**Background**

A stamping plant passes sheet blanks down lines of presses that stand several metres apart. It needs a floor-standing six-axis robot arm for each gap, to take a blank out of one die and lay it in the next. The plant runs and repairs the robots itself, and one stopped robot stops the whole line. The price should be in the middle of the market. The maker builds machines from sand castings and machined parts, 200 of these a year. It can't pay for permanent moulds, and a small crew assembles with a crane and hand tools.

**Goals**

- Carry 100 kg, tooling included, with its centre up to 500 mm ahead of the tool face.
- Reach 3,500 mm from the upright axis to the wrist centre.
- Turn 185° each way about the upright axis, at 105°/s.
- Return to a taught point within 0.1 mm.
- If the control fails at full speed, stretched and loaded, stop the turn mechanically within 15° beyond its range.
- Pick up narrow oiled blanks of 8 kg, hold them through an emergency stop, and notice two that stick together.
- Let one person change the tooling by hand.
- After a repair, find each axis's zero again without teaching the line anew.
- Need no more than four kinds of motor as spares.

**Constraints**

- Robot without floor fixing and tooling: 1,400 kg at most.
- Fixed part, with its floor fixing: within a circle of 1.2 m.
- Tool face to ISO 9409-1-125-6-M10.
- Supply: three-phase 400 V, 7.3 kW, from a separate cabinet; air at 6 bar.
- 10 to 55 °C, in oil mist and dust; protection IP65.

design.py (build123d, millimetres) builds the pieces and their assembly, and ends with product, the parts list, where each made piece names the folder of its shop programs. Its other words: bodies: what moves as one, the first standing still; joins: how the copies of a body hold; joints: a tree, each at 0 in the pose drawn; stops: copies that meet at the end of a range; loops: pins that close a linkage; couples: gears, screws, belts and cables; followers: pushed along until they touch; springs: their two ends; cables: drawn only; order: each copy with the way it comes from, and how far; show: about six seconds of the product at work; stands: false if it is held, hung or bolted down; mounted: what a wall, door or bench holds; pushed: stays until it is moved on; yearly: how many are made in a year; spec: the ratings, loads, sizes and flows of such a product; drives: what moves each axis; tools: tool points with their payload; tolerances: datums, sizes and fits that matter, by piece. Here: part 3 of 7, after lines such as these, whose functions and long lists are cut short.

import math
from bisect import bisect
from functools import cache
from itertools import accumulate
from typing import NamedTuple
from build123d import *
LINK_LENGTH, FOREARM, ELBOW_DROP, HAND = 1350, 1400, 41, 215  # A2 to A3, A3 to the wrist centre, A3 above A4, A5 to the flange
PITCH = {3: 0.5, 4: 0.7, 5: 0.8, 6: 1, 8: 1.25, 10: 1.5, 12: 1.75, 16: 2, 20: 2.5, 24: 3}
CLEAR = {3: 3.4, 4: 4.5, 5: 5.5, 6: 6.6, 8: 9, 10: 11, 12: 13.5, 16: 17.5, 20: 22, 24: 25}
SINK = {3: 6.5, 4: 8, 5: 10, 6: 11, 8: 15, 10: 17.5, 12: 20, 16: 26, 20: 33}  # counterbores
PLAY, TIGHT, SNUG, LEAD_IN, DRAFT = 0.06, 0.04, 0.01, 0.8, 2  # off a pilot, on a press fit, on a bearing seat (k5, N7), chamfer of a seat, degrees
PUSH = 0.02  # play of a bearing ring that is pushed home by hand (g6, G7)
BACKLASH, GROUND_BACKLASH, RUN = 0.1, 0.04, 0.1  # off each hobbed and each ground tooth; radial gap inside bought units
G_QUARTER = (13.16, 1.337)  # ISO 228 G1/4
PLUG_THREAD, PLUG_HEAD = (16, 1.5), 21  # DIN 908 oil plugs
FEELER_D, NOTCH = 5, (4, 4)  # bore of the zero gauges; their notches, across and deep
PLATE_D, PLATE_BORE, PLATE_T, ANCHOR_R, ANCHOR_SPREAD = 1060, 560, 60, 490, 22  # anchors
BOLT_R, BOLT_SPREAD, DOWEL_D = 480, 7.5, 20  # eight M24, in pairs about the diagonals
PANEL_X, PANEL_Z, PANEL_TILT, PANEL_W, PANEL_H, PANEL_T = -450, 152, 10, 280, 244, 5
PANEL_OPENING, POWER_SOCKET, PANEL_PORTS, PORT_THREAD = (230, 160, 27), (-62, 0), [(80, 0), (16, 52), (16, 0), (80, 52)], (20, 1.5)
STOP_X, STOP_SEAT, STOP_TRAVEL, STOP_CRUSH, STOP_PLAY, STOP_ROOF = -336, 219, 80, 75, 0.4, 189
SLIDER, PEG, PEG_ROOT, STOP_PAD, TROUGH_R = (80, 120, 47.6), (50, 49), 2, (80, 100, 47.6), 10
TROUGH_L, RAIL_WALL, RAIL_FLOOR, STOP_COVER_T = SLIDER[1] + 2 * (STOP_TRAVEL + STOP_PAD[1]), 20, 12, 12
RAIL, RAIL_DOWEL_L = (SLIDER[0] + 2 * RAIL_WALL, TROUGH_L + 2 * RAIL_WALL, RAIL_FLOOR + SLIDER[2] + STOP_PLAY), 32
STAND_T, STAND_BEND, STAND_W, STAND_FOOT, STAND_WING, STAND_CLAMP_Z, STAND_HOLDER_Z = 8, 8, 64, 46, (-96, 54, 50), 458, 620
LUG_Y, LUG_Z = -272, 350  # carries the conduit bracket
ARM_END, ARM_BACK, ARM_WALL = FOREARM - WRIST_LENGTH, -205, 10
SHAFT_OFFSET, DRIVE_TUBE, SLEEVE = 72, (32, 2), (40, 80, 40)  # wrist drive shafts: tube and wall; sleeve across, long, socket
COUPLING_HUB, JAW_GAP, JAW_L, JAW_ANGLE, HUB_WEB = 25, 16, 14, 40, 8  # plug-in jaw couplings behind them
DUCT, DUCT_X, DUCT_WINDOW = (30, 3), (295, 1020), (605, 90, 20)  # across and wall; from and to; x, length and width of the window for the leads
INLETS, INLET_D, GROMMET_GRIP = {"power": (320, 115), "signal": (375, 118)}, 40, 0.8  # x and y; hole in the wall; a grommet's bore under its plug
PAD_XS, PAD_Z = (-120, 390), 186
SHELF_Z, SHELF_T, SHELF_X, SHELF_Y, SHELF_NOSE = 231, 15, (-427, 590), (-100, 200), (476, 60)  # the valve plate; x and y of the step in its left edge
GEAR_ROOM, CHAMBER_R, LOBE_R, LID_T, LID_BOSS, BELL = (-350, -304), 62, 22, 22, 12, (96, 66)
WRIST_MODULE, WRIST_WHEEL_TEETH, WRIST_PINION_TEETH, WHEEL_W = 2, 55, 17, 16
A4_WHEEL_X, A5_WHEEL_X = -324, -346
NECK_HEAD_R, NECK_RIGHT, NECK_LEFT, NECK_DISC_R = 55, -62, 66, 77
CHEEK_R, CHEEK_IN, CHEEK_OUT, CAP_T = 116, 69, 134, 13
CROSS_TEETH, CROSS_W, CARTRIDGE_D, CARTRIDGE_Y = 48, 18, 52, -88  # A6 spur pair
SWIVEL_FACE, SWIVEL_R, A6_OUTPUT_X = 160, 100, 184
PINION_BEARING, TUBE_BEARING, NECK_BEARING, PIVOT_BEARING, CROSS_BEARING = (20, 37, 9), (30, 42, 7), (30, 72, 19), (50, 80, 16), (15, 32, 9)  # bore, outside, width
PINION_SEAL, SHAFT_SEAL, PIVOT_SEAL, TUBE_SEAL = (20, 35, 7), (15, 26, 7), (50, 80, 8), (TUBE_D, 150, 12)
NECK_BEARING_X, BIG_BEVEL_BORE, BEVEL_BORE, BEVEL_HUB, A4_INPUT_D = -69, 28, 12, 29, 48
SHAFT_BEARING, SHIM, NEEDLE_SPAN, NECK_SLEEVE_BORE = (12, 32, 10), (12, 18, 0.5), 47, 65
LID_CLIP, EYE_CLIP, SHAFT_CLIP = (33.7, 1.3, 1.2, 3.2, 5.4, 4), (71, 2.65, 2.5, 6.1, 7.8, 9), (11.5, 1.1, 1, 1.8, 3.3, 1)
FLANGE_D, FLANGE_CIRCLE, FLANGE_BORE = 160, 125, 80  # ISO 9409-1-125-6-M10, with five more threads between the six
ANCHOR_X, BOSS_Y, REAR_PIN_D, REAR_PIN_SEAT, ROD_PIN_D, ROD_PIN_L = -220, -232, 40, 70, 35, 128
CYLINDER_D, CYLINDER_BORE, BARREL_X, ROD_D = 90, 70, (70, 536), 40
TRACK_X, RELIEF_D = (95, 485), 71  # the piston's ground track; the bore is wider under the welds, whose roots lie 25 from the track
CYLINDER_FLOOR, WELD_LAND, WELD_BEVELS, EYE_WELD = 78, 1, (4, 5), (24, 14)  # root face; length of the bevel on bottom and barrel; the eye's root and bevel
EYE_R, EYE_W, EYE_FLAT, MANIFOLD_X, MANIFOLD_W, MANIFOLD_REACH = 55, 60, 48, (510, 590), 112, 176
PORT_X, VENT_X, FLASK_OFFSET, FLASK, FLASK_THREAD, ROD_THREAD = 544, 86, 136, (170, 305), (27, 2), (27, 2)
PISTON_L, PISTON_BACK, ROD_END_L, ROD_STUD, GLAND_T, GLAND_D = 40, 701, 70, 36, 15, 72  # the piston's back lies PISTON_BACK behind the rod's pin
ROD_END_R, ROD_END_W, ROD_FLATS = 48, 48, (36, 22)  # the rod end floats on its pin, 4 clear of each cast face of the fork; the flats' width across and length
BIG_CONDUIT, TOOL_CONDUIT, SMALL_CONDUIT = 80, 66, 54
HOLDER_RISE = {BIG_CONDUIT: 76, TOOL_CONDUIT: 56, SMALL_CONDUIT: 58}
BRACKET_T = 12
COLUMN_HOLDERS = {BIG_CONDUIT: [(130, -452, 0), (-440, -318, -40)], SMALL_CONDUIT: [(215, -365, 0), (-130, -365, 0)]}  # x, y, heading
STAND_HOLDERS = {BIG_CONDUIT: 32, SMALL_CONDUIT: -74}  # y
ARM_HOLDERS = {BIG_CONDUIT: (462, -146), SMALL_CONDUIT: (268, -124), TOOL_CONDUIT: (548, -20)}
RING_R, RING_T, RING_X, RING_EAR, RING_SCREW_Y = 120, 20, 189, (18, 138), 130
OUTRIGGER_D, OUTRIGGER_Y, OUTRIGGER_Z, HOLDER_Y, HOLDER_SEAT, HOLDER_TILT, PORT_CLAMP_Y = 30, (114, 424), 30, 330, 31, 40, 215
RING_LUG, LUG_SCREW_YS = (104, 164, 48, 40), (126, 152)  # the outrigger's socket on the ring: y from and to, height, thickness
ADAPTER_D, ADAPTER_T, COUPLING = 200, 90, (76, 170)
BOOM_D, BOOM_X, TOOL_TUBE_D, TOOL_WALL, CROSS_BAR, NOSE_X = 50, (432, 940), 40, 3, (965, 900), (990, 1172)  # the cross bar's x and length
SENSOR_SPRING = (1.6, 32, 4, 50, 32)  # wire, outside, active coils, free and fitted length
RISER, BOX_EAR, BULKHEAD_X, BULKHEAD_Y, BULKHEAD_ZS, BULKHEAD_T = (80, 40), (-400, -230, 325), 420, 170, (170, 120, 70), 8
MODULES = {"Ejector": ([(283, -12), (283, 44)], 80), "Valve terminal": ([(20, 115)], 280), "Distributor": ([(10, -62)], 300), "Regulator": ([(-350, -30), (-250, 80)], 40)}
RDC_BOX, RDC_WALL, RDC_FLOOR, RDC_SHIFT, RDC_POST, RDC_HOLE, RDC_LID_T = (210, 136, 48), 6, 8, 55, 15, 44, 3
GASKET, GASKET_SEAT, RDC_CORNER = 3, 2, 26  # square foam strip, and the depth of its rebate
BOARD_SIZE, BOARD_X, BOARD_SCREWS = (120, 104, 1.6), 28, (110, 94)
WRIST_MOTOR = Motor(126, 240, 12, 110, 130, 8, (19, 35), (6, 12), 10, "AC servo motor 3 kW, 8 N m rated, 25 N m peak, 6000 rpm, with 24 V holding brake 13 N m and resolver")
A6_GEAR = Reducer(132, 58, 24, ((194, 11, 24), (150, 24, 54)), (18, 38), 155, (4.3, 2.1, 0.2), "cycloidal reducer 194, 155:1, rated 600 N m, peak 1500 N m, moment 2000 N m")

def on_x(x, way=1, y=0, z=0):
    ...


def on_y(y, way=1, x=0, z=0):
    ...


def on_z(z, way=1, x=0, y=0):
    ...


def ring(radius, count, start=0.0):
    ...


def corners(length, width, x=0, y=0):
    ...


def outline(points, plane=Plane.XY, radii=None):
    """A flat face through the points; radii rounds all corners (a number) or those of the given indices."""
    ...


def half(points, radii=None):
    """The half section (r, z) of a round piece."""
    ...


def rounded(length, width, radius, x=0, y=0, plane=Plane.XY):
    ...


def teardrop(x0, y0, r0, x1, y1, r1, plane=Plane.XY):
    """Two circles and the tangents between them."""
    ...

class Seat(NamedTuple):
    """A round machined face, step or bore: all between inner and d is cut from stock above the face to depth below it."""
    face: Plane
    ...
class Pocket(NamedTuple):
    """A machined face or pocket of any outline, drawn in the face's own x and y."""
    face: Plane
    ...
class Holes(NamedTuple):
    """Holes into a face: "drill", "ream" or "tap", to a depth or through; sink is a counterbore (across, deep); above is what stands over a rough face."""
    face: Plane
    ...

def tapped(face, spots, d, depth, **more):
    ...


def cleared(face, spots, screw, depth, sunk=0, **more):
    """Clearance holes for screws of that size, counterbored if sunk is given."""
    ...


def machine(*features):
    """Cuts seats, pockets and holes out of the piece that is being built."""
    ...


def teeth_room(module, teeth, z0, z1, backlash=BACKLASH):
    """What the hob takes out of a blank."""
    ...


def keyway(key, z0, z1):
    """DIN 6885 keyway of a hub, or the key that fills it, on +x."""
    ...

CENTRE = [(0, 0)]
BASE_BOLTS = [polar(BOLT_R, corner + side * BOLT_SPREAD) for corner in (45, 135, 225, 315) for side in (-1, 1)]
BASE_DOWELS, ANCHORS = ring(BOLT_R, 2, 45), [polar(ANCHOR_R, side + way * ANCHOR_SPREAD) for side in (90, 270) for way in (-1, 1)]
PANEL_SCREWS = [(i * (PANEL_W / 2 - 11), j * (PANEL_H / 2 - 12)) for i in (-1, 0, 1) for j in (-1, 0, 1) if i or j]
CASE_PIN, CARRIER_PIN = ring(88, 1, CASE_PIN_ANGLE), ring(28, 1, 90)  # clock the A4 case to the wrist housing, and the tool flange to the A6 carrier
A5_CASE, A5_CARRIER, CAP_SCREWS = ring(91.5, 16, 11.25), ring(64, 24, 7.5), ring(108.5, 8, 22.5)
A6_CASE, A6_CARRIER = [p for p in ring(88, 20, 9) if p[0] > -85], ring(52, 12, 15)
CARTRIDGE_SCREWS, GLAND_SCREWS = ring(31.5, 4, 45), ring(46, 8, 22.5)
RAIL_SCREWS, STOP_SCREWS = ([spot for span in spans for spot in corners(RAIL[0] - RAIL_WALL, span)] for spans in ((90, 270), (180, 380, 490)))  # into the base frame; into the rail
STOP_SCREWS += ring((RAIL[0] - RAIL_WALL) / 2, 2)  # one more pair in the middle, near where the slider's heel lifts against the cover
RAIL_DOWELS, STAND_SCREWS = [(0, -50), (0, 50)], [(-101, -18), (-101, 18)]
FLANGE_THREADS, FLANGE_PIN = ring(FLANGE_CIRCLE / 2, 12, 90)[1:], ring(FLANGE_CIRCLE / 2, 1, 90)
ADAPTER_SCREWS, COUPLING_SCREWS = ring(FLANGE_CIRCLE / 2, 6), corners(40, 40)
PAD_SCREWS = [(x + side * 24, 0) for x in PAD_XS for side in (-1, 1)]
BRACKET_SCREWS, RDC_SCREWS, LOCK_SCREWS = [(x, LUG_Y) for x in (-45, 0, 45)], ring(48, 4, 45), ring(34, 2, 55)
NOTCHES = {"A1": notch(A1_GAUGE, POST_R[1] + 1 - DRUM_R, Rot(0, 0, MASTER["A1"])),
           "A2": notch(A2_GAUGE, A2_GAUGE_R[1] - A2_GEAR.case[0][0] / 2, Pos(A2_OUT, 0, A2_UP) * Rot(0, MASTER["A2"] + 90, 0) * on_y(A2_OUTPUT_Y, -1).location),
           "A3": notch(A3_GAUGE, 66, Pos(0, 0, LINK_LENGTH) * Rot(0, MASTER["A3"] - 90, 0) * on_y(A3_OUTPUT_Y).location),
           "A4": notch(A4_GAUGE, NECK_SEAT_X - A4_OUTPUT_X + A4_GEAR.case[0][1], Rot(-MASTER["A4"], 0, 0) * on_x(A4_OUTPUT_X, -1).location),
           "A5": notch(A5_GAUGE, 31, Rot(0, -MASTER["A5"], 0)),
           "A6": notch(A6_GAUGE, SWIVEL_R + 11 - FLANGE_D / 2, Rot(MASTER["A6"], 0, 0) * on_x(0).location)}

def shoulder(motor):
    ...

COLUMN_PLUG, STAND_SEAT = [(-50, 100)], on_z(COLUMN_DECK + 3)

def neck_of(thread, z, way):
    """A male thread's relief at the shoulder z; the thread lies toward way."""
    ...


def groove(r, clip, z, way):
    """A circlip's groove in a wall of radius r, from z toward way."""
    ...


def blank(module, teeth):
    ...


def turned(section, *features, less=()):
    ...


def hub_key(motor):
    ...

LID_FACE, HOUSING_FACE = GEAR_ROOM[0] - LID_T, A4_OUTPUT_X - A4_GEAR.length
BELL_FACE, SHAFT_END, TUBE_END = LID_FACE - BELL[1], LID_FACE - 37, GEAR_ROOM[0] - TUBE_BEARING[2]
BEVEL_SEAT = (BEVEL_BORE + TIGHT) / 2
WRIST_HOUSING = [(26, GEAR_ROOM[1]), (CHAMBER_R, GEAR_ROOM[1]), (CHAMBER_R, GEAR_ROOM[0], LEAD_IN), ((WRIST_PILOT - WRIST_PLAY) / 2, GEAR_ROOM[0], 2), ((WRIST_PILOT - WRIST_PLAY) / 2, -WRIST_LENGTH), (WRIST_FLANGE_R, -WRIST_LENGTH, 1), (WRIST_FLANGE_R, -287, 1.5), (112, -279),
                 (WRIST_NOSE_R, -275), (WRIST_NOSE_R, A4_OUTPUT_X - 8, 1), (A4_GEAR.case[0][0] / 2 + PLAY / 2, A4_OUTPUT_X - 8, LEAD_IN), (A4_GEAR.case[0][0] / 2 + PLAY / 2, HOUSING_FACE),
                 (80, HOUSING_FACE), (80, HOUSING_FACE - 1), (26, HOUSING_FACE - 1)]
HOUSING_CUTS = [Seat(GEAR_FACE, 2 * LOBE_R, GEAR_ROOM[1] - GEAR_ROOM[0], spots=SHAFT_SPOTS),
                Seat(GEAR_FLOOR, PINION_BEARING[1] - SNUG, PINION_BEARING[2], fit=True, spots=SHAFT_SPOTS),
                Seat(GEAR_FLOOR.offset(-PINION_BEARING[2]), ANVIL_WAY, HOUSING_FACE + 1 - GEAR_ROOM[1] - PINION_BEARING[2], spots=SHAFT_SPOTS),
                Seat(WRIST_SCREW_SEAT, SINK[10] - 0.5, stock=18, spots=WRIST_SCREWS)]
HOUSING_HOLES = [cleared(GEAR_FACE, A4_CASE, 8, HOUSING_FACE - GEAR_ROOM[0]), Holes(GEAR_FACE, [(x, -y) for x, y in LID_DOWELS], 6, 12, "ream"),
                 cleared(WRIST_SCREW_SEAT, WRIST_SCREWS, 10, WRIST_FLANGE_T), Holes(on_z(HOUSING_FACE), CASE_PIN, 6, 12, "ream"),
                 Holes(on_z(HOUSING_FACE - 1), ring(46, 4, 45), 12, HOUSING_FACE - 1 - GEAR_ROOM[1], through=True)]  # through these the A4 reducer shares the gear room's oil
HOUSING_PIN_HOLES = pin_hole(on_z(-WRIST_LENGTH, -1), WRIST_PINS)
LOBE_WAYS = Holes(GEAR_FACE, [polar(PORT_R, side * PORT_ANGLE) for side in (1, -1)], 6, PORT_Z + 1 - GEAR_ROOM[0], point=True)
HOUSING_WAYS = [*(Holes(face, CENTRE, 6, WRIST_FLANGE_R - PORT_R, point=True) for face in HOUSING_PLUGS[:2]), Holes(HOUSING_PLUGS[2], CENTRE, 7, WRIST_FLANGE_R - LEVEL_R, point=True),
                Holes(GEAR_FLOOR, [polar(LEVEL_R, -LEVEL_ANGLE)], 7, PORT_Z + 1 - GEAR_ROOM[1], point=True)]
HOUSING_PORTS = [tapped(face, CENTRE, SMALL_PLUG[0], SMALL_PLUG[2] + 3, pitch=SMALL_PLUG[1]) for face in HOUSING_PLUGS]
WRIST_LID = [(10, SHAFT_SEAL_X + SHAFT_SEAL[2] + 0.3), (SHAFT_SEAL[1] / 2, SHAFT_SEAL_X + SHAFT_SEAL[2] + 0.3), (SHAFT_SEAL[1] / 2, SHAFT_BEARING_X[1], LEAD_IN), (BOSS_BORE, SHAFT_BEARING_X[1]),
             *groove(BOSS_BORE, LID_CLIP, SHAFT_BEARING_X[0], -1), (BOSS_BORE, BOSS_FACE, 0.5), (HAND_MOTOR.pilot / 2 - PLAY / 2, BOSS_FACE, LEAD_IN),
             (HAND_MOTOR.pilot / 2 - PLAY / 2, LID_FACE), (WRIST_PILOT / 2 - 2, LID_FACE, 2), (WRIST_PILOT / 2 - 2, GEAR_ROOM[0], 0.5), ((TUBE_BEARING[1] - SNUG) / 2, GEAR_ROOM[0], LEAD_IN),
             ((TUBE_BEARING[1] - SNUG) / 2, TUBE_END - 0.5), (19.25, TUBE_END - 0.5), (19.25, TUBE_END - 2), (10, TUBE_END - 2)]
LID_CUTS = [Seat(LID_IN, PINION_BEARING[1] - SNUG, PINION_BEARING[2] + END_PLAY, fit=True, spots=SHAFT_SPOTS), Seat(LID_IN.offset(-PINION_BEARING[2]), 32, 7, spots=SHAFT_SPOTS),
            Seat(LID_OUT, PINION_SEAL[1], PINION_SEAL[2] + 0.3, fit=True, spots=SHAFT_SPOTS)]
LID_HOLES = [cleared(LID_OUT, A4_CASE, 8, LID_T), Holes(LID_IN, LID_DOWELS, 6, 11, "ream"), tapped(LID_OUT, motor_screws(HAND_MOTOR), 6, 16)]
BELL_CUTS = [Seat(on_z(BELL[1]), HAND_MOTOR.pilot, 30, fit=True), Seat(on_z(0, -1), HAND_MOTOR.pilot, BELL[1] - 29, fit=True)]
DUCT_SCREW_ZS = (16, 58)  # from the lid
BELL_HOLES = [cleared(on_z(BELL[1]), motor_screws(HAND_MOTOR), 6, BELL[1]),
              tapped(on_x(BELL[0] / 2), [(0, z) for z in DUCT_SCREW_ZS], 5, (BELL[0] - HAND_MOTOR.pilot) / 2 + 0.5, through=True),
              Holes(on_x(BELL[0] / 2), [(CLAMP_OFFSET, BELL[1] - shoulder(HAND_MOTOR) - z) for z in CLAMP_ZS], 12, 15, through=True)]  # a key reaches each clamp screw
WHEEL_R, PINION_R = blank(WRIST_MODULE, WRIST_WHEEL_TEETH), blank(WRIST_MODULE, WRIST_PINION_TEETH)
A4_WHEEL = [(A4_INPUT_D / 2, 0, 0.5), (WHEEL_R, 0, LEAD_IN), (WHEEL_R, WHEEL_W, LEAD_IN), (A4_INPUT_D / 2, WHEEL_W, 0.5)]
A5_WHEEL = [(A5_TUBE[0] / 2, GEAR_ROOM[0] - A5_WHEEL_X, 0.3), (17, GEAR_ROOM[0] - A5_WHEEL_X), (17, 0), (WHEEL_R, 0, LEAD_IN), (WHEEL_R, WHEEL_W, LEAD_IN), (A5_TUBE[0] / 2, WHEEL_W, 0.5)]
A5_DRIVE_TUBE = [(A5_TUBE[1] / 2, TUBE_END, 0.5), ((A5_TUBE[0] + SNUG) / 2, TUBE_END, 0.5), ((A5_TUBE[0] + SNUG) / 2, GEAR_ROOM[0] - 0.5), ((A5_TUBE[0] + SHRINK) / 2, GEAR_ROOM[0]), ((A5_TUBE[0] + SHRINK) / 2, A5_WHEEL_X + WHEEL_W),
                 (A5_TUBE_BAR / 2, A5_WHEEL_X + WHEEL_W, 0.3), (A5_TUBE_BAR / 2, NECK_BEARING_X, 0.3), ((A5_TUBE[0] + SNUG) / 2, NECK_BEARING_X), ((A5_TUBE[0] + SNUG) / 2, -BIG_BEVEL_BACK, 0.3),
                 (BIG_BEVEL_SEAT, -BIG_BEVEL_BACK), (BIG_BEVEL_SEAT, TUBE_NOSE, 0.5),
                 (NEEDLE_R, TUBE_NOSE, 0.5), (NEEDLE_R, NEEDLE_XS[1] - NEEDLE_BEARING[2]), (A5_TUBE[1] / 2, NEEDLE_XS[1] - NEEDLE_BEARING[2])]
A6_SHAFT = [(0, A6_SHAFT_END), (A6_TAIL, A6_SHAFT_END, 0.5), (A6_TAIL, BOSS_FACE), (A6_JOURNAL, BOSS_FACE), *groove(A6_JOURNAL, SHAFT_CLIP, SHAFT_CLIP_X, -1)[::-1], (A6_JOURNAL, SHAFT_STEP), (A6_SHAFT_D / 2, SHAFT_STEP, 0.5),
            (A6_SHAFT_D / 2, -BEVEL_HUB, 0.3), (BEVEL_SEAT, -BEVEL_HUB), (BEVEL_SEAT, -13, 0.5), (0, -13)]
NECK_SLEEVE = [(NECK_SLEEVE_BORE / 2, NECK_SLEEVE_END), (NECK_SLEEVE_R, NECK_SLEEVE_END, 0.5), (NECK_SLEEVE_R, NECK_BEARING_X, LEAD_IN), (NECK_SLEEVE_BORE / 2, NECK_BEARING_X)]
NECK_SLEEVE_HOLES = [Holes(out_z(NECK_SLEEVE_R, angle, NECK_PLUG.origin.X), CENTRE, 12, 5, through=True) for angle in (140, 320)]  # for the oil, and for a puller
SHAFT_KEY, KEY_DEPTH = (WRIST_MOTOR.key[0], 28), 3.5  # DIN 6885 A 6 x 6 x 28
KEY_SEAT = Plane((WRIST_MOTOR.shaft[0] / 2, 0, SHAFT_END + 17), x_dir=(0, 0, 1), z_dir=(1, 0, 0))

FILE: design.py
KEY_POCKET = Pocket(KEY_SEAT, teardrop((SHAFT_KEY[1] - SHAFT_KEY[0]) / 2, 0, SHAFT_KEY[0] / 2, (SHAFT_KEY[0] - SHAFT_KEY[1]) / 2, 0, SHAFT_KEY[0] / 2), KEY_DEPTH)
SLEEVE_BORE = WRIST_MOTOR.shaft[0] + PLAY / 2  # F7; it is keyed and set on its pinion shaft, and a medium retaining compound fills the play
DRIVE_SLEEVE = [(SLEEVE_BORE / 2, 0, LEAD_IN), (SLEEVE[0] / 2, 0, 1), (SLEEVE[0] / 2, SLEEVE[1], 0.5), (DRIVE_TUBE[0] / 2 + 0.05, SLEEVE[1], 0.5), (DRIVE_TUBE[0] / 2 + 0.05, SLEEVE[1] - SLEEVE[2]), (SLEEVE_BORE / 2, SLEEVE[1] - SLEEVE[2])]
MOTOR_HUB_X, FRONT_SLEEVE_X = ARM_BACK + shoulder(WRIST_MOTOR), FOREARM + LID_FACE - 2
TUBE_HUB_X = MOTOR_HUB_X + COUPLING_HUB + JAW_GAP  # the jaws slide in their spider as the arm grows with heat, 1.3 mm at most
SET_SCREW_L, SET_SCREW_Z = 10, 18
SLEEVE_HOLES = [tapped(on_y(SLEEVE[0] / 2, 1, 0, SET_SCREW_Z), CENTRE, 5, 11, through=True)]
DRIVE_TUBE_L = FRONT_SLEEVE_X - (SLEEVE[1] - SLEEVE[2]) - TUBE_HUB_X - HUB_WEB


def pinion_shaft(wheel_x):
    end, rear, journal = WRIST_MOTOR.shaft[0] / 2 - PLAY / 4, (PINION_BEARING[0] - PUSH) / 2, (PINION_BEARING[0] + SNUG) / 2
    return [(0, SHAFT_END), (end, SHAFT_END, 1), (end, LID_FACE - 2), (rear, LID_FACE - 2, 0.2), (rear, GEAR_ROOM[0]), (12, GEAR_ROOM[0]), (12, wheel_x - 1), (PINION_R, wheel_x - 1, LEAD_IN),
            (PINION_R, wheel_x + WHEEL_W + 1, LEAD_IN), (12, wheel_x + WHEEL_W + 1), (12, GEAR_ROOM[1]), (journal, GEAR_ROOM[1]), (journal, GEAR_ROOM[1] + PINION_BEARING[2], 0.5), (0, GEAR_ROOM[1] + PINION_BEARING[2])]


def make_wrist_housing():
    with BuildPart() as housing:
        revolve(half(WRIST_HOUSING), Axis.Z)
        machine(*HOUSING_CUTS, *HOUSING_HOLES, HOUSING_PIN_HOLES, LOBE_WAYS, *HOUSING_PORTS)
        for way_in in HOUSING_WAYS:
            machine(way_in)
    return housing.part


def make_wrist_lid():
    return turned(WRIST_LID, *LID_CUTS, *LID_HOLES)


def bell_outline():
    return rounded(BELL[0], BELL[0], 14)


def make_motor_bell():
    with BuildPart() as bell:
        extrude(bell_outline(), BELL[1], dir=(0, 0, 1))
        machine(*BELL_CUTS, *BELL_HOLES)
    return bell.part


def make_a4_pinion():
    return turned(pinion_shaft(A4_WHEEL_X), KEY_POCKET, less=[teeth_room(WRIST_MODULE, WRIST_PINION_TEETH, A4_WHEEL_X - 2, A4_WHEEL_X + WHEEL_W + 2)])


def make_a5_pinion():
    return turned(pinion_shaft(A5_WHEEL_X), KEY_POCKET, less=[teeth_room(WRIST_MODULE, WRIST_PINION_TEETH, A5_WHEEL_X - 2, A5_WHEEL_X + WHEEL_W + 2)])


def make_a4_wheel():
    return turned(A4_WHEEL, less=[teeth_room(WRIST_MODULE, WRIST_WHEEL_TEETH, -1, WHEEL_W + 1)])


def make_a5_wheel():
    return turned(A5_WHEEL, less=[teeth_room(WRIST_MODULE, WRIST_WHEEL_TEETH, -1, WHEEL_W + 1)])


def make_a5_tube():
    return turned(A5_DRIVE_TUBE)


def make_a6_shaft():
    return turned(A6_SHAFT)


def make_neck_sleeve():
    return turned(NECK_SLEEVE, *NECK_SLEEVE_HOLES)


def make_drive_sleeve():
    return turned(DRIVE_SLEEVE, *SLEEVE_HOLES, less=[keyway(hub_key(WRIST_MOTOR), -1, SLEEVE[1])])


# The duct's z runs outward from the motor bell's side, its x along the arm.
PLUG_SIZES = {"signal": (22, 50, 17, 1), "power": (28, 70, 23, 1), "main": (46, 64, 40, 1.5)}  # across, long, thread and pitch of the nut
PLUG_NUT, SOCKET_H, SOCKET_STUDS = 10, 16, {"power": (20, 1, 7), "signal": (16, 1, 7)}  # depth of a nut; height of a socket; thread, pitch and length of the duct's sockets
DUCT_SCREWS = [(FOREARM + LID_FACE - z, 0) for z in DUCT_SCREW_ZS]
DUCT_CUTS = [Pocket(on_z(0, -1, DUCT_WINDOW[0]), rounded(*DUCT_WINDOW[1:], 8), DUCT[1] + 0.5)]
DUCT_HOLES = [Holes(on_z(DUCT[0]), DUCT_SCREWS, SINK[5], DUCT[1], through=True), cleared(on_z(0, -1), DUCT_SCREWS, 5, DUCT[1]),
              *(tapped(on_z(DUCT[0]), [(INLETS[kind][0], 0)], d, DUCT[1], pitch=pitch, through=True) for kind, (d, pitch, _) in SOCKET_STUDS.items())]


def make_lead_duct():
    with BuildPart() as duct:
        with BuildSketch(on_x(DUCT_X[0], 1, 0, DUCT[0] / 2)):
            Rectangle(DUCT[0], DUCT[0])
            Rectangle(DUCT[0] - 2 * DUCT[1], DUCT[0] - 2 * DUCT[1], mode=Mode.SUBTRACT)
        extrude(amount=DUCT_X[1] - DUCT_X[0])
        machine(*DUCT_CUTS, *DUCT_HOLES)
    return duct.part


def tube(d, wall, length):
    with BuildPart() as piece:
        with BuildSketch():
            Circle(d / 2)
            Circle(d / 2 - wall, mode=Mode.SUBTRACT)
        extrude(amount=length)
    return piece.part


# ---------------------------------------------------------------- A6 train in the swivel; z runs out from the bevels' apex
CARTRIDGE_Z, CARTRIDGE_TOP = -NECK_RIGHT - PIVOT_SEAL[2] - PIVOT_BEARING[2], 6 - CARTRIDGE_Y
CROSS_GEAR_Z, CROSS_SEAT_D, CARTRIDGE_BORE = CARTRIDGE_TOP + 6, 14, CROSS_BEARING[1] - SNUG
# A spacer between the inner rings takes the force with which the gear is pressed home; it is ground to leave the bearings 0.04 of end play.
# Every mitre gear has a shim, behind its hub or under its cartridge, picked from 0.1 to 1 mm to bring it within 0.05 of its mounting distance.
CROSS_PLAY, SPACER_D, CARTRIDGE_SEAT, CARTRIDGE_R, BEVEL_SHIM = 0.04, 19, SHIM[2] - CARTRIDGE_Y, 38, (BIG_BEVEL_BORE, 40, SHIM[2])
CROSS_SPACER_L = CARTRIDGE_TOP - CARTRIDGE_Z - 2 * CROSS_BEARING[2]
CROSS_SPACER = [(CROSS_BEARING[0] / 2 + 0.25, 0), (SPACER_D / 2, 0, 0.3), (SPACER_D / 2, CROSS_SPACER_L, 0.3), (CROSS_BEARING[0] / 2 + 0.25, CROSS_SPACER_L)]
CARTRIDGE = [(CARTRIDGE_BORE / 2, CARTRIDGE_Z, 0.5), ((PIVOT_BEARING[0] + SNUG) / 2, CARTRIDGE_Z, 1), ((PIVOT_BEARING[0] + SNUG) / 2, 1 - NECK_RIGHT), (CARTRIDGE_D / 2 - PLAY / 2, 2 - NECK_RIGHT), (CARTRIDGE_D / 2 - PLAY / 2, CARTRIDGE_SEAT),
             (CARTRIDGE_R, CARTRIDGE_SEAT, 0.5), (CARTRIDGE_R, CARTRIDGE_TOP, 0.5), (CARTRIDGE_BORE / 2, CARTRIDGE_TOP, 0.5),
             (CARTRIDGE_BORE / 2, CARTRIDGE_TOP - CROSS_BEARING[2] - CROSS_PLAY), (14, CARTRIDGE_TOP - CROSS_BEARING[2] - CROSS_PLAY),
             (14, CARTRIDGE_Z + CROSS_BEARING[2]), (CARTRIDGE_BORE / 2, CARTRIDGE_Z + CROSS_BEARING[2])]
CARTRIDGE_HOLES = [cleared(on_z(CARTRIDGE_TOP), CARTRIDGE_SCREWS, 4, CARTRIDGE_TOP - CARTRIDGE_SEAT)]
CARTRIDGE_SHIM_HOLES = [cleared(on_z(SHIM[2]), CARTRIDGE_SCREWS, 4, SHIM[2])]
CROSS_SHAFT = [(0, 13), (BEVEL_SEAT, 13, 0.5), (BEVEL_SEAT, BEVEL_HUB), (9.5, BEVEL_HUB, 0.3), (9.5, CARTRIDGE_Z, 0.3), ((CROSS_BEARING[0] + SNUG) / 2, CARTRIDGE_Z), ((CROSS_BEARING[0] + SNUG) / 2, CARTRIDGE_TOP - 0.5),
               (CROSS_SEAT_D / 2 + TIGHT / 2, CARTRIDGE_TOP), (CROSS_SEAT_D / 2 + TIGHT / 2, CROSS_GEAR_Z + CROSS_W, 0.5), (0, CROSS_GEAR_Z + CROSS_W)]
CROSS_GEAR = [(CROSS_SEAT_D / 2, CARTRIDGE_TOP, 0.5), (9.5, CARTRIDGE_TOP), (9.5, CARTRIDGE_TOP + 1), (14, CROSS_GEAR_Z), (blank(WRIST_MODULE, CROSS_TEETH), CROSS_GEAR_Z, LEAD_IN),
              (blank(WRIST_MODULE, CROSS_TEETH), CROSS_GEAR_Z + CROSS_W, LEAD_IN), (CROSS_SEAT_D / 2, CROSS_GEAR_Z + CROSS_W, 0.5)]
CROSS_GEAR_HOLES = [Holes(on_z(CROSS_GEAR_Z + CROSS_W), CARTRIDGE_SCREWS, 12, CROSS_W, through=True)]  # the gear is pressed on at the bench, and the cartridge's screws go in through it
A5_CAP = [(0, CAP_T - 4), (92, CAP_T - 4), (100, 0), (CHEEK_R, 0, 0.5), (CHEEK_R, 7, 2), (102, 7), (94, CAP_T), (0, CAP_T)]
CAP_HOLES = [cleared(on_z(7), CAP_SCREWS, 5, 7)]
FLANGE_FLOOR, FLANGE_BACK = HAND - 18, A6_OUTPUT_X - 9
TOOL_FLANGE = [(0, A6_OUTPUT_X), (A6_GEAR.carrier / 2, A6_OUTPUT_X), (A6_GEAR.carrier / 2, FLANGE_BACK, LEAD_IN), (FLANGE_D / 2 - PLAY / 2, FLANGE_BACK, 0.5), (FLANGE_D / 2 - PLAY / 2, HAND, 1),
               (FLANGE_BORE / 2, HAND, LEAD_IN), (FLANGE_BORE / 2, FLANGE_FLOOR), (0, FLANGE_FLOOR)]
# Twelve M10 at 31 kN carry 1,900 N m by friction of 0.1, against A6's peak of 1,500 N m.
FLANGE_HOLES = [tapped(on_z(HAND), FLANGE_THREADS, 10, 19), Holes(on_z(HAND), FLANGE_PIN, 10, 11, "ream"), cleared(on_z(HAND), A6_CARRIER, 10, HAND - A6_OUTPUT_X, HAND - FLANGE_FLOOR),
                Holes(on_z(FLANGE_FLOOR), CARRIER_PIN, 8, FLANGE_FLOOR - A6_OUTPUT_X, "ream", True), NOTCHES["A6"]]
GAUGE_STUD = 9
ZERO_GAUGE = [(0, -GAUGE_STUD), (5, -GAUGE_STUD, 1), *neck_of((10, PITCH[10]), 0, -1)[::-1], (8, 0, 0.5), (8, 12, 1), (0, 12)]
GAUGE_HOLES = [Holes(on_z(12), CENTRE, FEELER_D, 12 + GAUGE_STUD, "ream", True), Holes(on_x(8, 1, 0, 7.5), CENTRE, 3, 16, through=True)]  # for the feeler, and for a tommy bar


def make_cartridge():
    return turned(CARTRIDGE, *CARTRIDGE_HOLES)


def make_cross_shaft():
    return turned(CROSS_SHAFT)


def make_cross_spacer():
    return turned(CROSS_SPACER)


def cartridge_shim_outline():
    return Face(Wire.make_circle(CARTRIDGE_R), [Wire.make_circle(CARTRIDGE_D / 2 + 0.3)])


def make_cartridge_shim():
    return plate(cartridge_shim_outline(), SHIM[2], *CARTRIDGE_SHIM_HOLES)


def make_cross_gear():
    return turned(CROSS_GEAR, *CROSS_GEAR_HOLES, less=[teeth_room(WRIST_MODULE, CROSS_TEETH, CROSS_GEAR_Z - 1, CROSS_GEAR_Z + CROSS_W + 1, GROUND_BACKLASH)])


def make_a5_cap():
    return turned(A5_CAP, *CAP_HOLES)


def make_tool_flange():
    return turned(TOOL_FLANGE, *FLANGE_HOLES)


def make_zero_gauge():
    with BuildPart() as gauge:
        revolve(half(ZERO_GAUGE), Axis.Z)
        for holes in GAUGE_HOLES:
            machine(holes)
    return gauge.part


# ---------------------------------------------------------------- counterbalance; z of the round pieces runs from the rear pin
EYE_BEARING, ROD_SEAL, WIPER, PISTON_SEAL, GLAND_RING = (REAR_PIN_D, 68, 38), (ROD_D, 50, 7), (ROD_D, 50, 7), (60, CYLINDER_BORE, 7), (66, 3.5)
GUIDE_RING, GUIDE_Z, PORT_SEAL, FLASK_SEAL = (65, CYLINDER_BORE, 9.7), 11, (16.7, 24, 1.5), (27.7, 36, 2)
GLAND_NOSE, GLAND_FACE, BORE_R, ROD_L = PORT_X + 8, MANIFOLD_X[1] + GLAND_T, CYLINDER_BORE / 2, PISTON_BACK - PISTON_L - ROD_END_L
RELIEF_R, GLAND_R, PISTON_R, EYE_SIDE, EYE_ROUGH = RELIEF_D / 2, GLAND_D / 2 - PLAY / 2, BORE_R - 0.3, EYE_W / 2 - 3, EYE_BEARING[1] / 2 - 0.5
CYLINDER_EYE = [(EYE_ROUGH - 3, -EYE_SIDE, 4), (EYE_R, -EYE_SIDE, 3), (EYE_R, EYE_SIDE, 3), (EYE_ROUGH, EYE_SIDE), *groove(EYE_ROUGH, EYE_CLIP, EYE_BEARING[2] / 2, 1)[::-1],
                (EYE_ROUGH, -EYE_BEARING[2] / 2), (EYE_ROUGH - 3, -EYE_BEARING[2] / 2)]
EYE_CUTS = [Pocket(on_x(EYE_FLAT), rounded(70, 80, 2), stock=8)]
EYE_SEAT = Seat(on_z(EYE_SIDE), EYE_BEARING[1] - SNUG, EYE_SIDE + EYE_BEARING[2] / 2, 2 * EYE_ROUGH - 8, fit=True)  # bored after welding
SPACER_W = (EYE_W - EYE_BEARING[2]) / 2
EYE_SPACER = [(REAR_PIN_D / 2 + 0.05, 0, 0.5), (24, 0, 0.3), (24, SPACER_W, 0.3), (REAR_PIN_D / 2 + 0.05, SPACER_W, 0.5)]
BOTTOM_SHOULDER = EYE_FLAT + EYE_WELD[1]
CYLINDER_BOTTOM = [(0, EYE_FLAT), (EYE_WELD[0] / 2, EYE_FLAT), (EYE_WELD[0] / 2 + EYE_WELD[1], BOTTOM_SHOULDER), (CYLINDER_D / 2, BOTTOM_SHOULDER, 1), (CYLINDER_D / 2, BARREL_X[0] - WELD_BEVELS[0]),
                   (RELIEF_R + WELD_LAND, BARREL_X[0]), (RELIEF_R - 0.05, BARREL_X[0]), (RELIEF_R - 0.05, CYLINDER_FLOOR, 1), (0, CYLINDER_FLOOR)]
BARREL = [(RELIEF_R, BARREL_X[0]), (RELIEF_R + WELD_LAND, BARREL_X[0]), (CYLINDER_D / 2, BARREL_X[0] + WELD_BEVELS[1]), (CYLINDER_D / 2, BARREL_X[1], 1), (RELIEF_R, BARREL_X[1], 1.5),
          (RELIEF_R, TRACK_X[1] + 3), (BORE_R, TRACK_X[1]), (BORE_R, TRACK_X[0]), (RELIEF_R, TRACK_X[0] - 3)]
VENT_FACE = on_y(-CYLINDER_D / 2, -1, 0, VENT_X)
BARREL_HOLES = [tapped(VENT_FACE, CENTRE, G_QUARTER[0], 10.5, pitch=G_QUARTER[1], through=True)]  # the room behind the piston breathes through a filter, downward
MANIFOLD_CUTS = [Seat(on_z(MANIFOLD_X[0], -1), CYLINDER_D + 0.1, BARREL_X[1] - MANIFOLD_X[0], fit=True), Seat(on_z(MANIFOLD_X[1]), GLAND_D, MANIFOLD_X[1] - BARREL_X[1] + 1, fit=True)]
FLASK_FACE, FILL_FACE = on_z(MANIFOLD_X[0], -1, 0, FLASK_OFFSET), on_z(MANIFOLD_X[1], 1, 0, FLASK_OFFSET)
DISC_FACE, GAUGE_FACE = on_y(MANIFOLD_REACH, 1, 0, PORT_X), on_x(-MANIFOLD_W / 2, -1, 80, PORT_X)
MANIFOLD_HOLES = [tapped(on_z(MANIFOLD_X[1]), GLAND_SCREWS, 8, 15), tapped(FLASK_FACE, CENTRE, FLASK_THREAD[0], 31, pitch=FLASK_THREAD[1]),
                  *(tapped(face, CENTRE, PLUG_THREAD[0], 15, pitch=PLUG_THREAD[1]) for face in (DISC_FACE, GAUGE_FACE, FILL_FACE))]
OIL_WAYS = [Holes(DISC_FACE, CENTRE, 13, MANIFOLD_REACH - GLAND_D / 2 + 4, through=True), Holes(GAUGE_FACE, CENTRE, 6, MANIFOLD_W / 2), Holes(FILL_FACE, CENTRE, 6, MANIFOLD_X[1] - PORT_X, through=True)]
GLAND = [(ROD_SEAL[1] / 2 - 1.5, GLAND_NOSE, 1), (GLAND_R, GLAND_NOSE, 1.5), (GLAND_R, GLAND_NOSE + 20), (GLAND_D / 2 - 2.8, GLAND_NOSE + 20), (GLAND_D / 2 - 2.8, GLAND_NOSE + 24.8), (GLAND_R, GLAND_NOSE + 24.8),
         (GLAND_R, MANIFOLD_X[1]), (MANIFOLD_W / 2 - 1.5, MANIFOLD_X[1], 0.5), (MANIFOLD_W / 2 - 1.5, GLAND_FACE, 1),
         (WIPER[1] / 2, GLAND_FACE, LEAD_IN), (WIPER[1] / 2, GLAND_FACE - WIPER[2]), (ROD_D / 2 + 0.05, GLAND_FACE - WIPER[2], 0.5), (ROD_D / 2 + 0.05, GLAND_NOSE + 11),
         (ROD_SEAL[1] / 2, GLAND_NOSE + 11), (ROD_SEAL[1] / 2, GLAND_NOSE + 3.6), (ROD_SEAL[1] / 2 - 1.5, GLAND_NOSE + 3.6)]
GLAND_HOLES = [cleared(on_z(GLAND_FACE), GLAND_SCREWS, 8, GLAND_T)]
PISTON = [(0, 0), (PISTON_R, 0, 1), (PISTON_R, GUIDE_Z), (GUIDE_RING[0] / 2, GUIDE_Z), (GUIDE_RING[0] / 2, GUIDE_Z + GUIDE_RING[2] + 0.2), (PISTON_R, GUIDE_Z + GUIDE_RING[2] + 0.2),
          (PISTON_R, PISTON_L - 11), (PISTON_SEAL[0] / 2, PISTON_L - 11), (PISTON_SEAL[0] / 2, PISTON_L - 3),
          (PISTON_SEAL[0] / 2 + 1.5, PISTON_L - 3), (PISTON_SEAL[0] / 2 + 1.5, PISTON_L, 1), *neck_of(ROD_THREAD, PISTON_L, 1), (ROD_THREAD[0] / 2, PISTON_L + ROD_STUD, 1.5), (0, PISTON_L + ROD_STUD)]
PISTON_HOLES = [Holes(on_z(0, -1), ring(22, 4), 10, 12)]  # for a pin spanner; 550 N m preload each stud to 100 kN, well above the rod's pull
ROD_LEAD_IN = [(ROD_D / 2, ROD_L - 3), (ROD_D / 2 - 0.45, ROD_L)]  # for the rod seal
PISTON_ROD = [(0, 0), (ROD_D / 2, 0), *ROD_LEAD_IN, (0, ROD_L)]

ROD_HOLES = [tapped(face, CENTRE, ROD_THREAD[0], ROD_STUD + 4, pitch=ROD_THREAD[1]) for face in (on_z(0, -1), on_z(ROD_L))]
ROD_CUTS = [Pocket(on_y(side * ROD_FLATS[0] / 2, side, 0, ROD_L - 30), rounded(ROD_D + 20, ROD_FLATS[1], 8), stock=3) for side in (1, -1)]  # for a spanner, where the seals never run
REAR_PIN_L = EYE_W + REAR_PIN_SEAT - 1  # short of the floor, so that its screw clamps the bearing's inner ring between the spacers
REAR_PIN = [(CLEAR[12] / 2, -REAR_PIN_L), (REAR_PIN_D / 2 - PLAY / 4, -REAR_PIN_L, 1.5), (REAR_PIN_D / 2 - PLAY / 4, 0), (30, 0), (30, 8, 1.5), (CLEAR[12] / 2, 8)]
ROD_PIN = [(0, -ROD_PIN_L), (ROD_PIN_D / 2 - PLAY / 2, -ROD_PIN_L, 1.5), (ROD_PIN_D / 2 - PLAY / 2, -0.2, 1), (0, -0.2)]
ROD_PIN_HOLES = [tapped(on_z(-0.2), CENTRE, 12, 20)]  # for a puller


def make_cylinder_eye():
    return turned(CYLINDER_EYE, *EYE_CUTS, EYE_SEAT)


def make_eye_spacer():
    return turned(EYE_SPACER)


def make_cylinder_bottom():
    return turned(CYLINDER_BOTTOM)


def make_barrel():
    return turned(BARREL, *BARREL_HOLES)


def manifold_outline():
    return rounded(MANIFOLD_W, MANIFOLD_REACH + MANIFOLD_W / 2, 24, 0, (MANIFOLD_REACH - MANIFOLD_W / 2) / 2)


def make_manifold():
    with BuildPart() as manifold:
        extrude(manifold_outline().moved(Pos(0, 0, MANIFOLD_X[0])), MANIFOLD_X[1] - MANIFOLD_X[0], dir=(0, 0, 1))
        machine(*MANIFOLD_CUTS, *MANIFOLD_HOLES)
        machine(*OIL_WAYS)
    return manifold.part


def make_gland():
    return turned(GLAND, *GLAND_HOLES)


def make_piston():
    return turned(PISTON, *PISTON_HOLES)


def make_piston_rod():
    return turned(PISTON_ROD, *ROD_CUTS, *ROD_HOLES)


def make_rear_pin():
    return turned(REAR_PIN)


def make_rod_pin():
    return turned(ROD_PIN, *ROD_PIN_HOLES)


# ---------------------------------------------------------------- tooling; z is the flange's axis, from the wrist centre
ADAPTER_FACE, ADAPTER_SEAT, ADAPTER_HUB = HAND + ADAPTER_T, HAND + 14, 53
SADDLE_FACE, SADDLE = on_y(ADAPTER_HUB, 1, 0, HAND + 46), (40, 30, 24)  # the hoses are tied to it
ADAPTER = [(0, ADAPTER_FACE - 20), (40, ADAPTER_FACE - 20), (40, HAND, 1), (FLANGE_D / 2, HAND), (FLANGE_D / 2, HAND - 5, LEAD_IN), (ADAPTER_D / 2, HAND - 5, 1), (ADAPTER_D / 2, HAND + 13, 1), (86, HAND + 15),
           (84, HAND + 27, 1), (ADAPTER_HUB, HAND + 29), (ADAPTER_HUB, ADAPTER_FACE, 2), (0, ADAPTER_FACE)]
ADAPTER_CUTS = [Seat(on_z(ADAPTER_SEAT), SINK[10], stock=16, spots=ADAPTER_SCREWS)]
ADAPTER_HOLES = [cleared(on_z(ADAPTER_SEAT), ADAPTER_SCREWS, 10, ADAPTER_SEAT - HAND), cleared(on_z(ADAPTER_FACE), COUPLING_SCREWS, 8, 20),
                 Holes(on_z(HAND, -1), [(x, -y) for x, y in FLANGE_PIN], 10, 11, "ream"), tapped(SADDLE_FACE, CENTRE, 6, 13.5, through=True)]
OUTRIGGER_L = OUTRIGGER_Y[1] - OUTRIGGER_Y[0]
OUTRIGGER = [(0, 0), (OUTRIGGER_D / 2, 0, 1), (OUTRIGGER_D / 2, OUTRIGGER_L, 2), (0, OUTRIGGER_L)]
# The whole bar stands 50 deep in its socket, and two screws draw it against the wall: 500 N on the conduit bend it with 100 N m, a third of what it bears at the screws.
OUTRIGGER_HOLES = [tapped(on_y(-OUTRIGGER_D / 2, -1), [(0, y - OUTRIGGER_Y[0]) for y in LUG_SCREW_YS], 8, 19)]
LUG_TOP, LUG_SCREWS = on_y(OUTRIGGER_Z + RING_LUG[2] / 2, 1, 0, RING_LUG[3] / 2), [(y, 0) for y in LUG_SCREW_YS]
RING_STEP = Pocket(on_z(RING_LUG[3]), rounded(RING_LUG[0] + 8, 2 * RING_EAR[1] + 16, 6, RING_LUG[0] / 2 - 4), RING_LUG[3] - RING_T)
RING_SOCKET = Seat(on_x(RING_LUG[1], 1, OUTRIGGER_Z, RING_LUG[3] / 2), OUTRIGGER_D + PLAY, RING_LUG[1] - OUTRIGGER_Y[0], fit=True)
RING_SCREWS = [(y, 0) for y in (-RING_SCREW_Y, RING_SCREW_Y)]
RING_CAP_HOLES = [cleared(on_x(RING_EAR[0], 1, 0, RING_T / 2), RING_SCREWS, 8, RING_EAR[0] - 1)]
RING_CARRIER_HOLES = [tapped(on_x(1, -1, 0, RING_T / 2), RING_SCREWS, 8, RING_EAR[0] - 1, through=True), cleared(LUG_TOP, LUG_SCREWS, 8, (RING_LUG[2] - OUTRIGGER_D) / 2 + 1)]
RISER_HOLES = [cleared(on_z(SHELF_Z - PAD_Z), [(x - PAD_XS[0], y) for x, y in PAD_SCREWS[:2]], 10, SHELF_Z - PAD_Z)]


def make_adapter():
    return turned(ADAPTER, *ADAPTER_CUTS, *ADAPTER_HOLES)


def make_outrigger():
    return turned(OUTRIGGER, *OUTRIGGER_HOLES)


def ring_outline(pad):
    """Half of the split ring that grips the flange; pad adds the lug for the outrigger."""
    with BuildSketch() as shape:
        Circle(RING_R)
        Rectangle(2 * RING_EAR[0], 2 * RING_EAR[1])
        if pad:
            with Locations((RING_LUG[1], OUTRIGGER_Z)):
                Rectangle(RING_LUG[1] - FLANGE_D / 2, RING_LUG[2], align=(Align.MAX, Align.CENTER))
        Circle(FLANGE_D / 2 - PLAY / 2, mode=Mode.SUBTRACT)
        split(bisect_by=Plane.YZ.offset(1))
        fillet([v for v in shape.vertices() if abs(math.hypot(v.X, v.Y) - RING_R) < 0.01], 4.2)
    return shape.face()


def make_ring_cap():
    with BuildPart() as cap:
        extrude(ring_outline(False), RING_T, dir=(0, 0, 1))
        machine(*RING_CAP_HOLES)
    return cap.part


def make_ring_carrier():
    with BuildPart() as carrier:
        extrude(ring_outline(True), RING_LUG[3], dir=(0, 0, 1))
        machine(RING_STEP, RING_SOCKET, *RING_CARRIER_HOLES)
    return carrier.part


def make_boom():
    return tube(BOOM_D, TOOL_WALL, BOOM_X[1] - BOOM_X[0])


def make_cross_bar():
    return tube(TOOL_TUBE_D, TOOL_WALL, CROSS_BAR[1])


def make_nose_tube():
    return tube(TOOL_TUBE_D, TOOL_WALL, NOSE_X[1] - NOSE_X[0])


def make_sensor_spring():
    wire, outside, *_, fitted = SENSOR_SPRING
    return tube(outside, wire, fitted)


def make_riser():
    with BuildPart() as riser:
        Box(*RISER, SHELF_Z - PAD_Z, align=(Align.CENTER, Align.CENTER, Align.MIN))
        machine(*RISER_HOLES)
    return riser.part


# ================================================================ plates
POWER_HOLES, POWER_OPENING = (70, 148), (82, 117)  # housing of size 48B
POWER_SCREWS, EARTH_STUD = corners(*POWER_HOLES, *POWER_SOCKET), [(48, -44)]
MODULE_SCREWS = [(x + side * spacing / 2, y) for spots, spacing in MODULES.values() for x, y in spots for side in (-1, 1)]
BOX_SCREWS, BULKHEAD_SCREWS = corners(130, 70, (BOX_EAR[0] + BOX_EAR[1]) / 2, BOX_EAR[2] - 60), [(BULKHEAD_X + 38, BULKHEAD_Y + way * 15) for way in (-1, 1)]
RDC_LID_SCREWS, BOARD_SPOTS = corners(RDC_BOX[0] - 14, RDC_BOX[1] - 14), corners(*BOARD_SCREWS, BOARD_X)
PLATE_HOLES = [tapped(on_z(PLATE_T), BASE_BOLTS, 24, 38), Holes(on_z(PLATE_T), BASE_DOWELS, DOWEL_D, 25, "ream"), cleared(on_z(PLATE_T), ANCHORS, 20, PLATE_T)]
PANEL_HOLES = [cleared(on_z(PANEL_T), PANEL_SCREWS, 6, PANEL_T), cleared(on_z(PANEL_T), EARTH_STUD, 8, PANEL_T), tapped(on_z(PANEL_T), PANEL_PORTS, PORT_THREAD[0], PANEL_T, pitch=PORT_THREAD[1], through=True),
               tapped(on_z(PANEL_T), POWER_SCREWS, 6, PANEL_T, through=True)]
BRACKET_HOLES = [cleared(on_z(BRACKET_T), BRACKET_SCREWS, 12, BRACKET_T), tapped(on_z(BRACKET_T), [spot[:2] for spots in COLUMN_HOLDERS.values() for spot in spots], 12, BRACKET_T, through=True)]
SHELF_HOLES = [cleared(on_z(SHELF_T), PAD_SCREWS, 10, SHELF_T), cleared(on_z(SHELF_T), MODULE_SCREWS + BOX_SCREWS, 6, SHELF_T),
               tapped(on_z(SHELF_T), list(ARM_HOLDERS.values()), 12, SHELF_T, through=True), tapped(on_z(SHELF_T), BULKHEAD_SCREWS, 8, SHELF_T, through=True)]
LOCK_T = 5
LOCK_HOLES = [cleared(on_z(LOCK_T), LOCK_SCREWS, 8, LOCK_T)]
STOP_COVER_HOLES = [cleared(on_z(STOP_COVER_T), RAIL_SCREWS + STOP_SCREWS, 10, STOP_COVER_T)]
RDC_LID_HOLES = [cleared(on_z(RDC_LID_T), RDC_LID_SCREWS, 4, RDC_LID_T)]


def rdc_room(grow=0.0):
    return rounded(*(side - 2 * (RDC_WALL - grow) for side in RDC_BOX[:2]), RDC_CORNER + grow)


RDC_CUTS = [Pocket(on_z(RDC_BOX[2]), rdc_room(), RDC_BOX[2] - RDC_FLOOR), Pocket(on_z(RDC_BOX[2]), rdc_room(GASKET + 0.3), GASKET_SEAT),
            Seat(on_z(RDC_FLOOR, 1, -RDC_SHIFT), RDC_HOLE, RDC_FLOOR + 0.3)]
RDC_HOLES = [cleared(on_z(RDC_FLOOR, 1, -RDC_SHIFT), RDC_SCREWS, 6, RDC_FLOOR), tapped(on_z(RDC_FLOOR), BOARD_SPOTS, 3, RDC_FLOOR, through=True), tapped(on_z(RDC_BOX[2]), RDC_LID_SCREWS, 4, 11)]


def plate(shape, thickness, *features):
    with BuildPart() as piece:
        extrude(shape, thickness, dir=(0, 0, 1))
        machine(*features)
    return piece.part


def foundation_outline():
    return Face(Wire.make_circle(PLATE_D / 2), [Wire.make_circle(PLATE_BORE / 2)])


def panel_outline():
    return Face(rounded(PANEL_W, PANEL_H, 8).outer_wire(), [rounded(*POWER_OPENING, 2, *POWER_SOCKET).outer_wire()])


def bracket_outline():
    return outline([(-70, LUG_Y + 16), (-470, -272), (-470, -352), (-150, -395), (100, -484), (170, -484), (250, -390), (250, -335), (70, LUG_Y + 16)], radii=16)


def shelf_outline():
    (x0, x1), (y0, y1) = SHELF_X, SHELF_Y
    ears = [point for x, y in (ARM_HOLDERS[SMALL_CONDUIT], ARM_HOLDERS[BIG_CONDUIT]) for point in ((x - 30, y0), (x - 22, y - 20), (x + 22, y - 20), (x + 30, y0))]
    return outline([(x0, y0), *ears, (x1, y0), (x1, SHELF_NOSE[1]), (SHELF_NOSE[0] + 20, SHELF_NOSE[1]), (SHELF_NOSE[0], y1), (BOX_EAR[1], y1), (BOX_EAR[1], BOX_EAR[2]), (BOX_EAR[0], BOX_EAR[2]), (BOX_EAR[0], y1), (x0, y1)], radii=6)


def lock_outline():
    return Face(Wire.make_circle(45))


def stop_cover_outline():
    slot = PEG[0] + 2 * PEG_ROOT + 2
    return Face(rounded(*RAIL[:2], 3).outer_wire(), [rounded(slot, slot + 2 * (STOP_TRAVEL + STOP_CRUSH), 12).outer_wire()])


def rdc_outline():
    return rounded(*RDC_BOX[:2], 8)


def make_foundation_plate():
    return plate(foundation_outline(), PLATE_T, *PLATE_HOLES)


def make_connector_panel():
    return plate(panel_outline(), PANEL_T, *PANEL_HOLES)


def make_conduit_bracket():
    return plate(bracket_outline(), BRACKET_T, *BRACKET_HOLES)


def make_valve_plate():
    return plate(shelf_outline(), SHELF_T, *SHELF_HOLES)


def make_lock_plate():
    return plate(lock_outline(), LOCK_T, *LOCK_HOLES)


def make_stop_cover():
    return plate(stop_cover_outline(), STOP_COVER_T, *STOP_COVER_HOLES)


def make_resolver_box():
    return plate(rdc_outline(), RDC_BOX[2], *RDC_CUTS, *RDC_HOLES)


def make_resolver_lid():
    return plate(rdc_outline(), RDC_LID_T, *RDC_LID_HOLES)


def make_resolver_board():
    return plate(rounded(*BOARD_SIZE[:2], 3), BOARD_SIZE[2], Holes(on_z(BOARD_SIZE[2]), corners(*BOARD_SCREWS), 3.2, BOARD_SIZE[2], through=True))


# the bulkhead hangs under the valve plate: its origin is on the plate's underside, at the web's rear face
BULKHEAD_W, BULKHEAD_FOOT, BULKHEAD_BEND, BULKHEAD_DROP = 60, 54, 12, SHELF_Z - BULKHEAD_ZS[-1] + 28
BULKHEAD_HOLES = [cleared(on_z(0), [(x - BULKHEAD_X, y - BULKHEAD_Y) for x, y in BULKHEAD_SCREWS], 8, BULKHEAD_T),
                  tapped(on_x(BULKHEAD_T), [(0, z - SHELF_Z) for z in BULKHEAD_ZS], PORT_THREAD[0], BULKHEAD_T, pitch=PORT_THREAD[1], through=True)]


def make_bulkhead():
    t = BULKHEAD_T
    with BuildPart() as bulkhead:
        extrude(outline([(0, 0), (0, -BULKHEAD_DROP), (t, -BULKHEAD_DROP), (t, -t), (BULKHEAD_FOOT, -t), (BULKHEAD_FOOT, 0)], Plane.XZ, {0: BULKHEAD_BEND + t, 3: BULKHEAD_BEND}), BULKHEAD_W / 2, both=True)
        machine(*BULKHEAD_HOLES)
    return bulkhead.part


# the cable stand stands on the column's deck, behind the tube, in the column's axes
STAND_FACE, STAND_TOP = on_x(-HOLDER_RISE[BIG_CONDUIT]), STAND_HOLDER_Z + STAND_WING[2] / 2
STAND_SPOTS = [(0, STAND_CLAMP_Z), *((y, STAND_HOLDER_Z) for y in STAND_HOLDERS.values())]
STAND_HOLES = [cleared(STAND_SEAT.offset(STAND_T), STAND_SCREWS, 10, STAND_T), tapped(STAND_FACE, STAND_SPOTS, 12, STAND_T, through=True)]
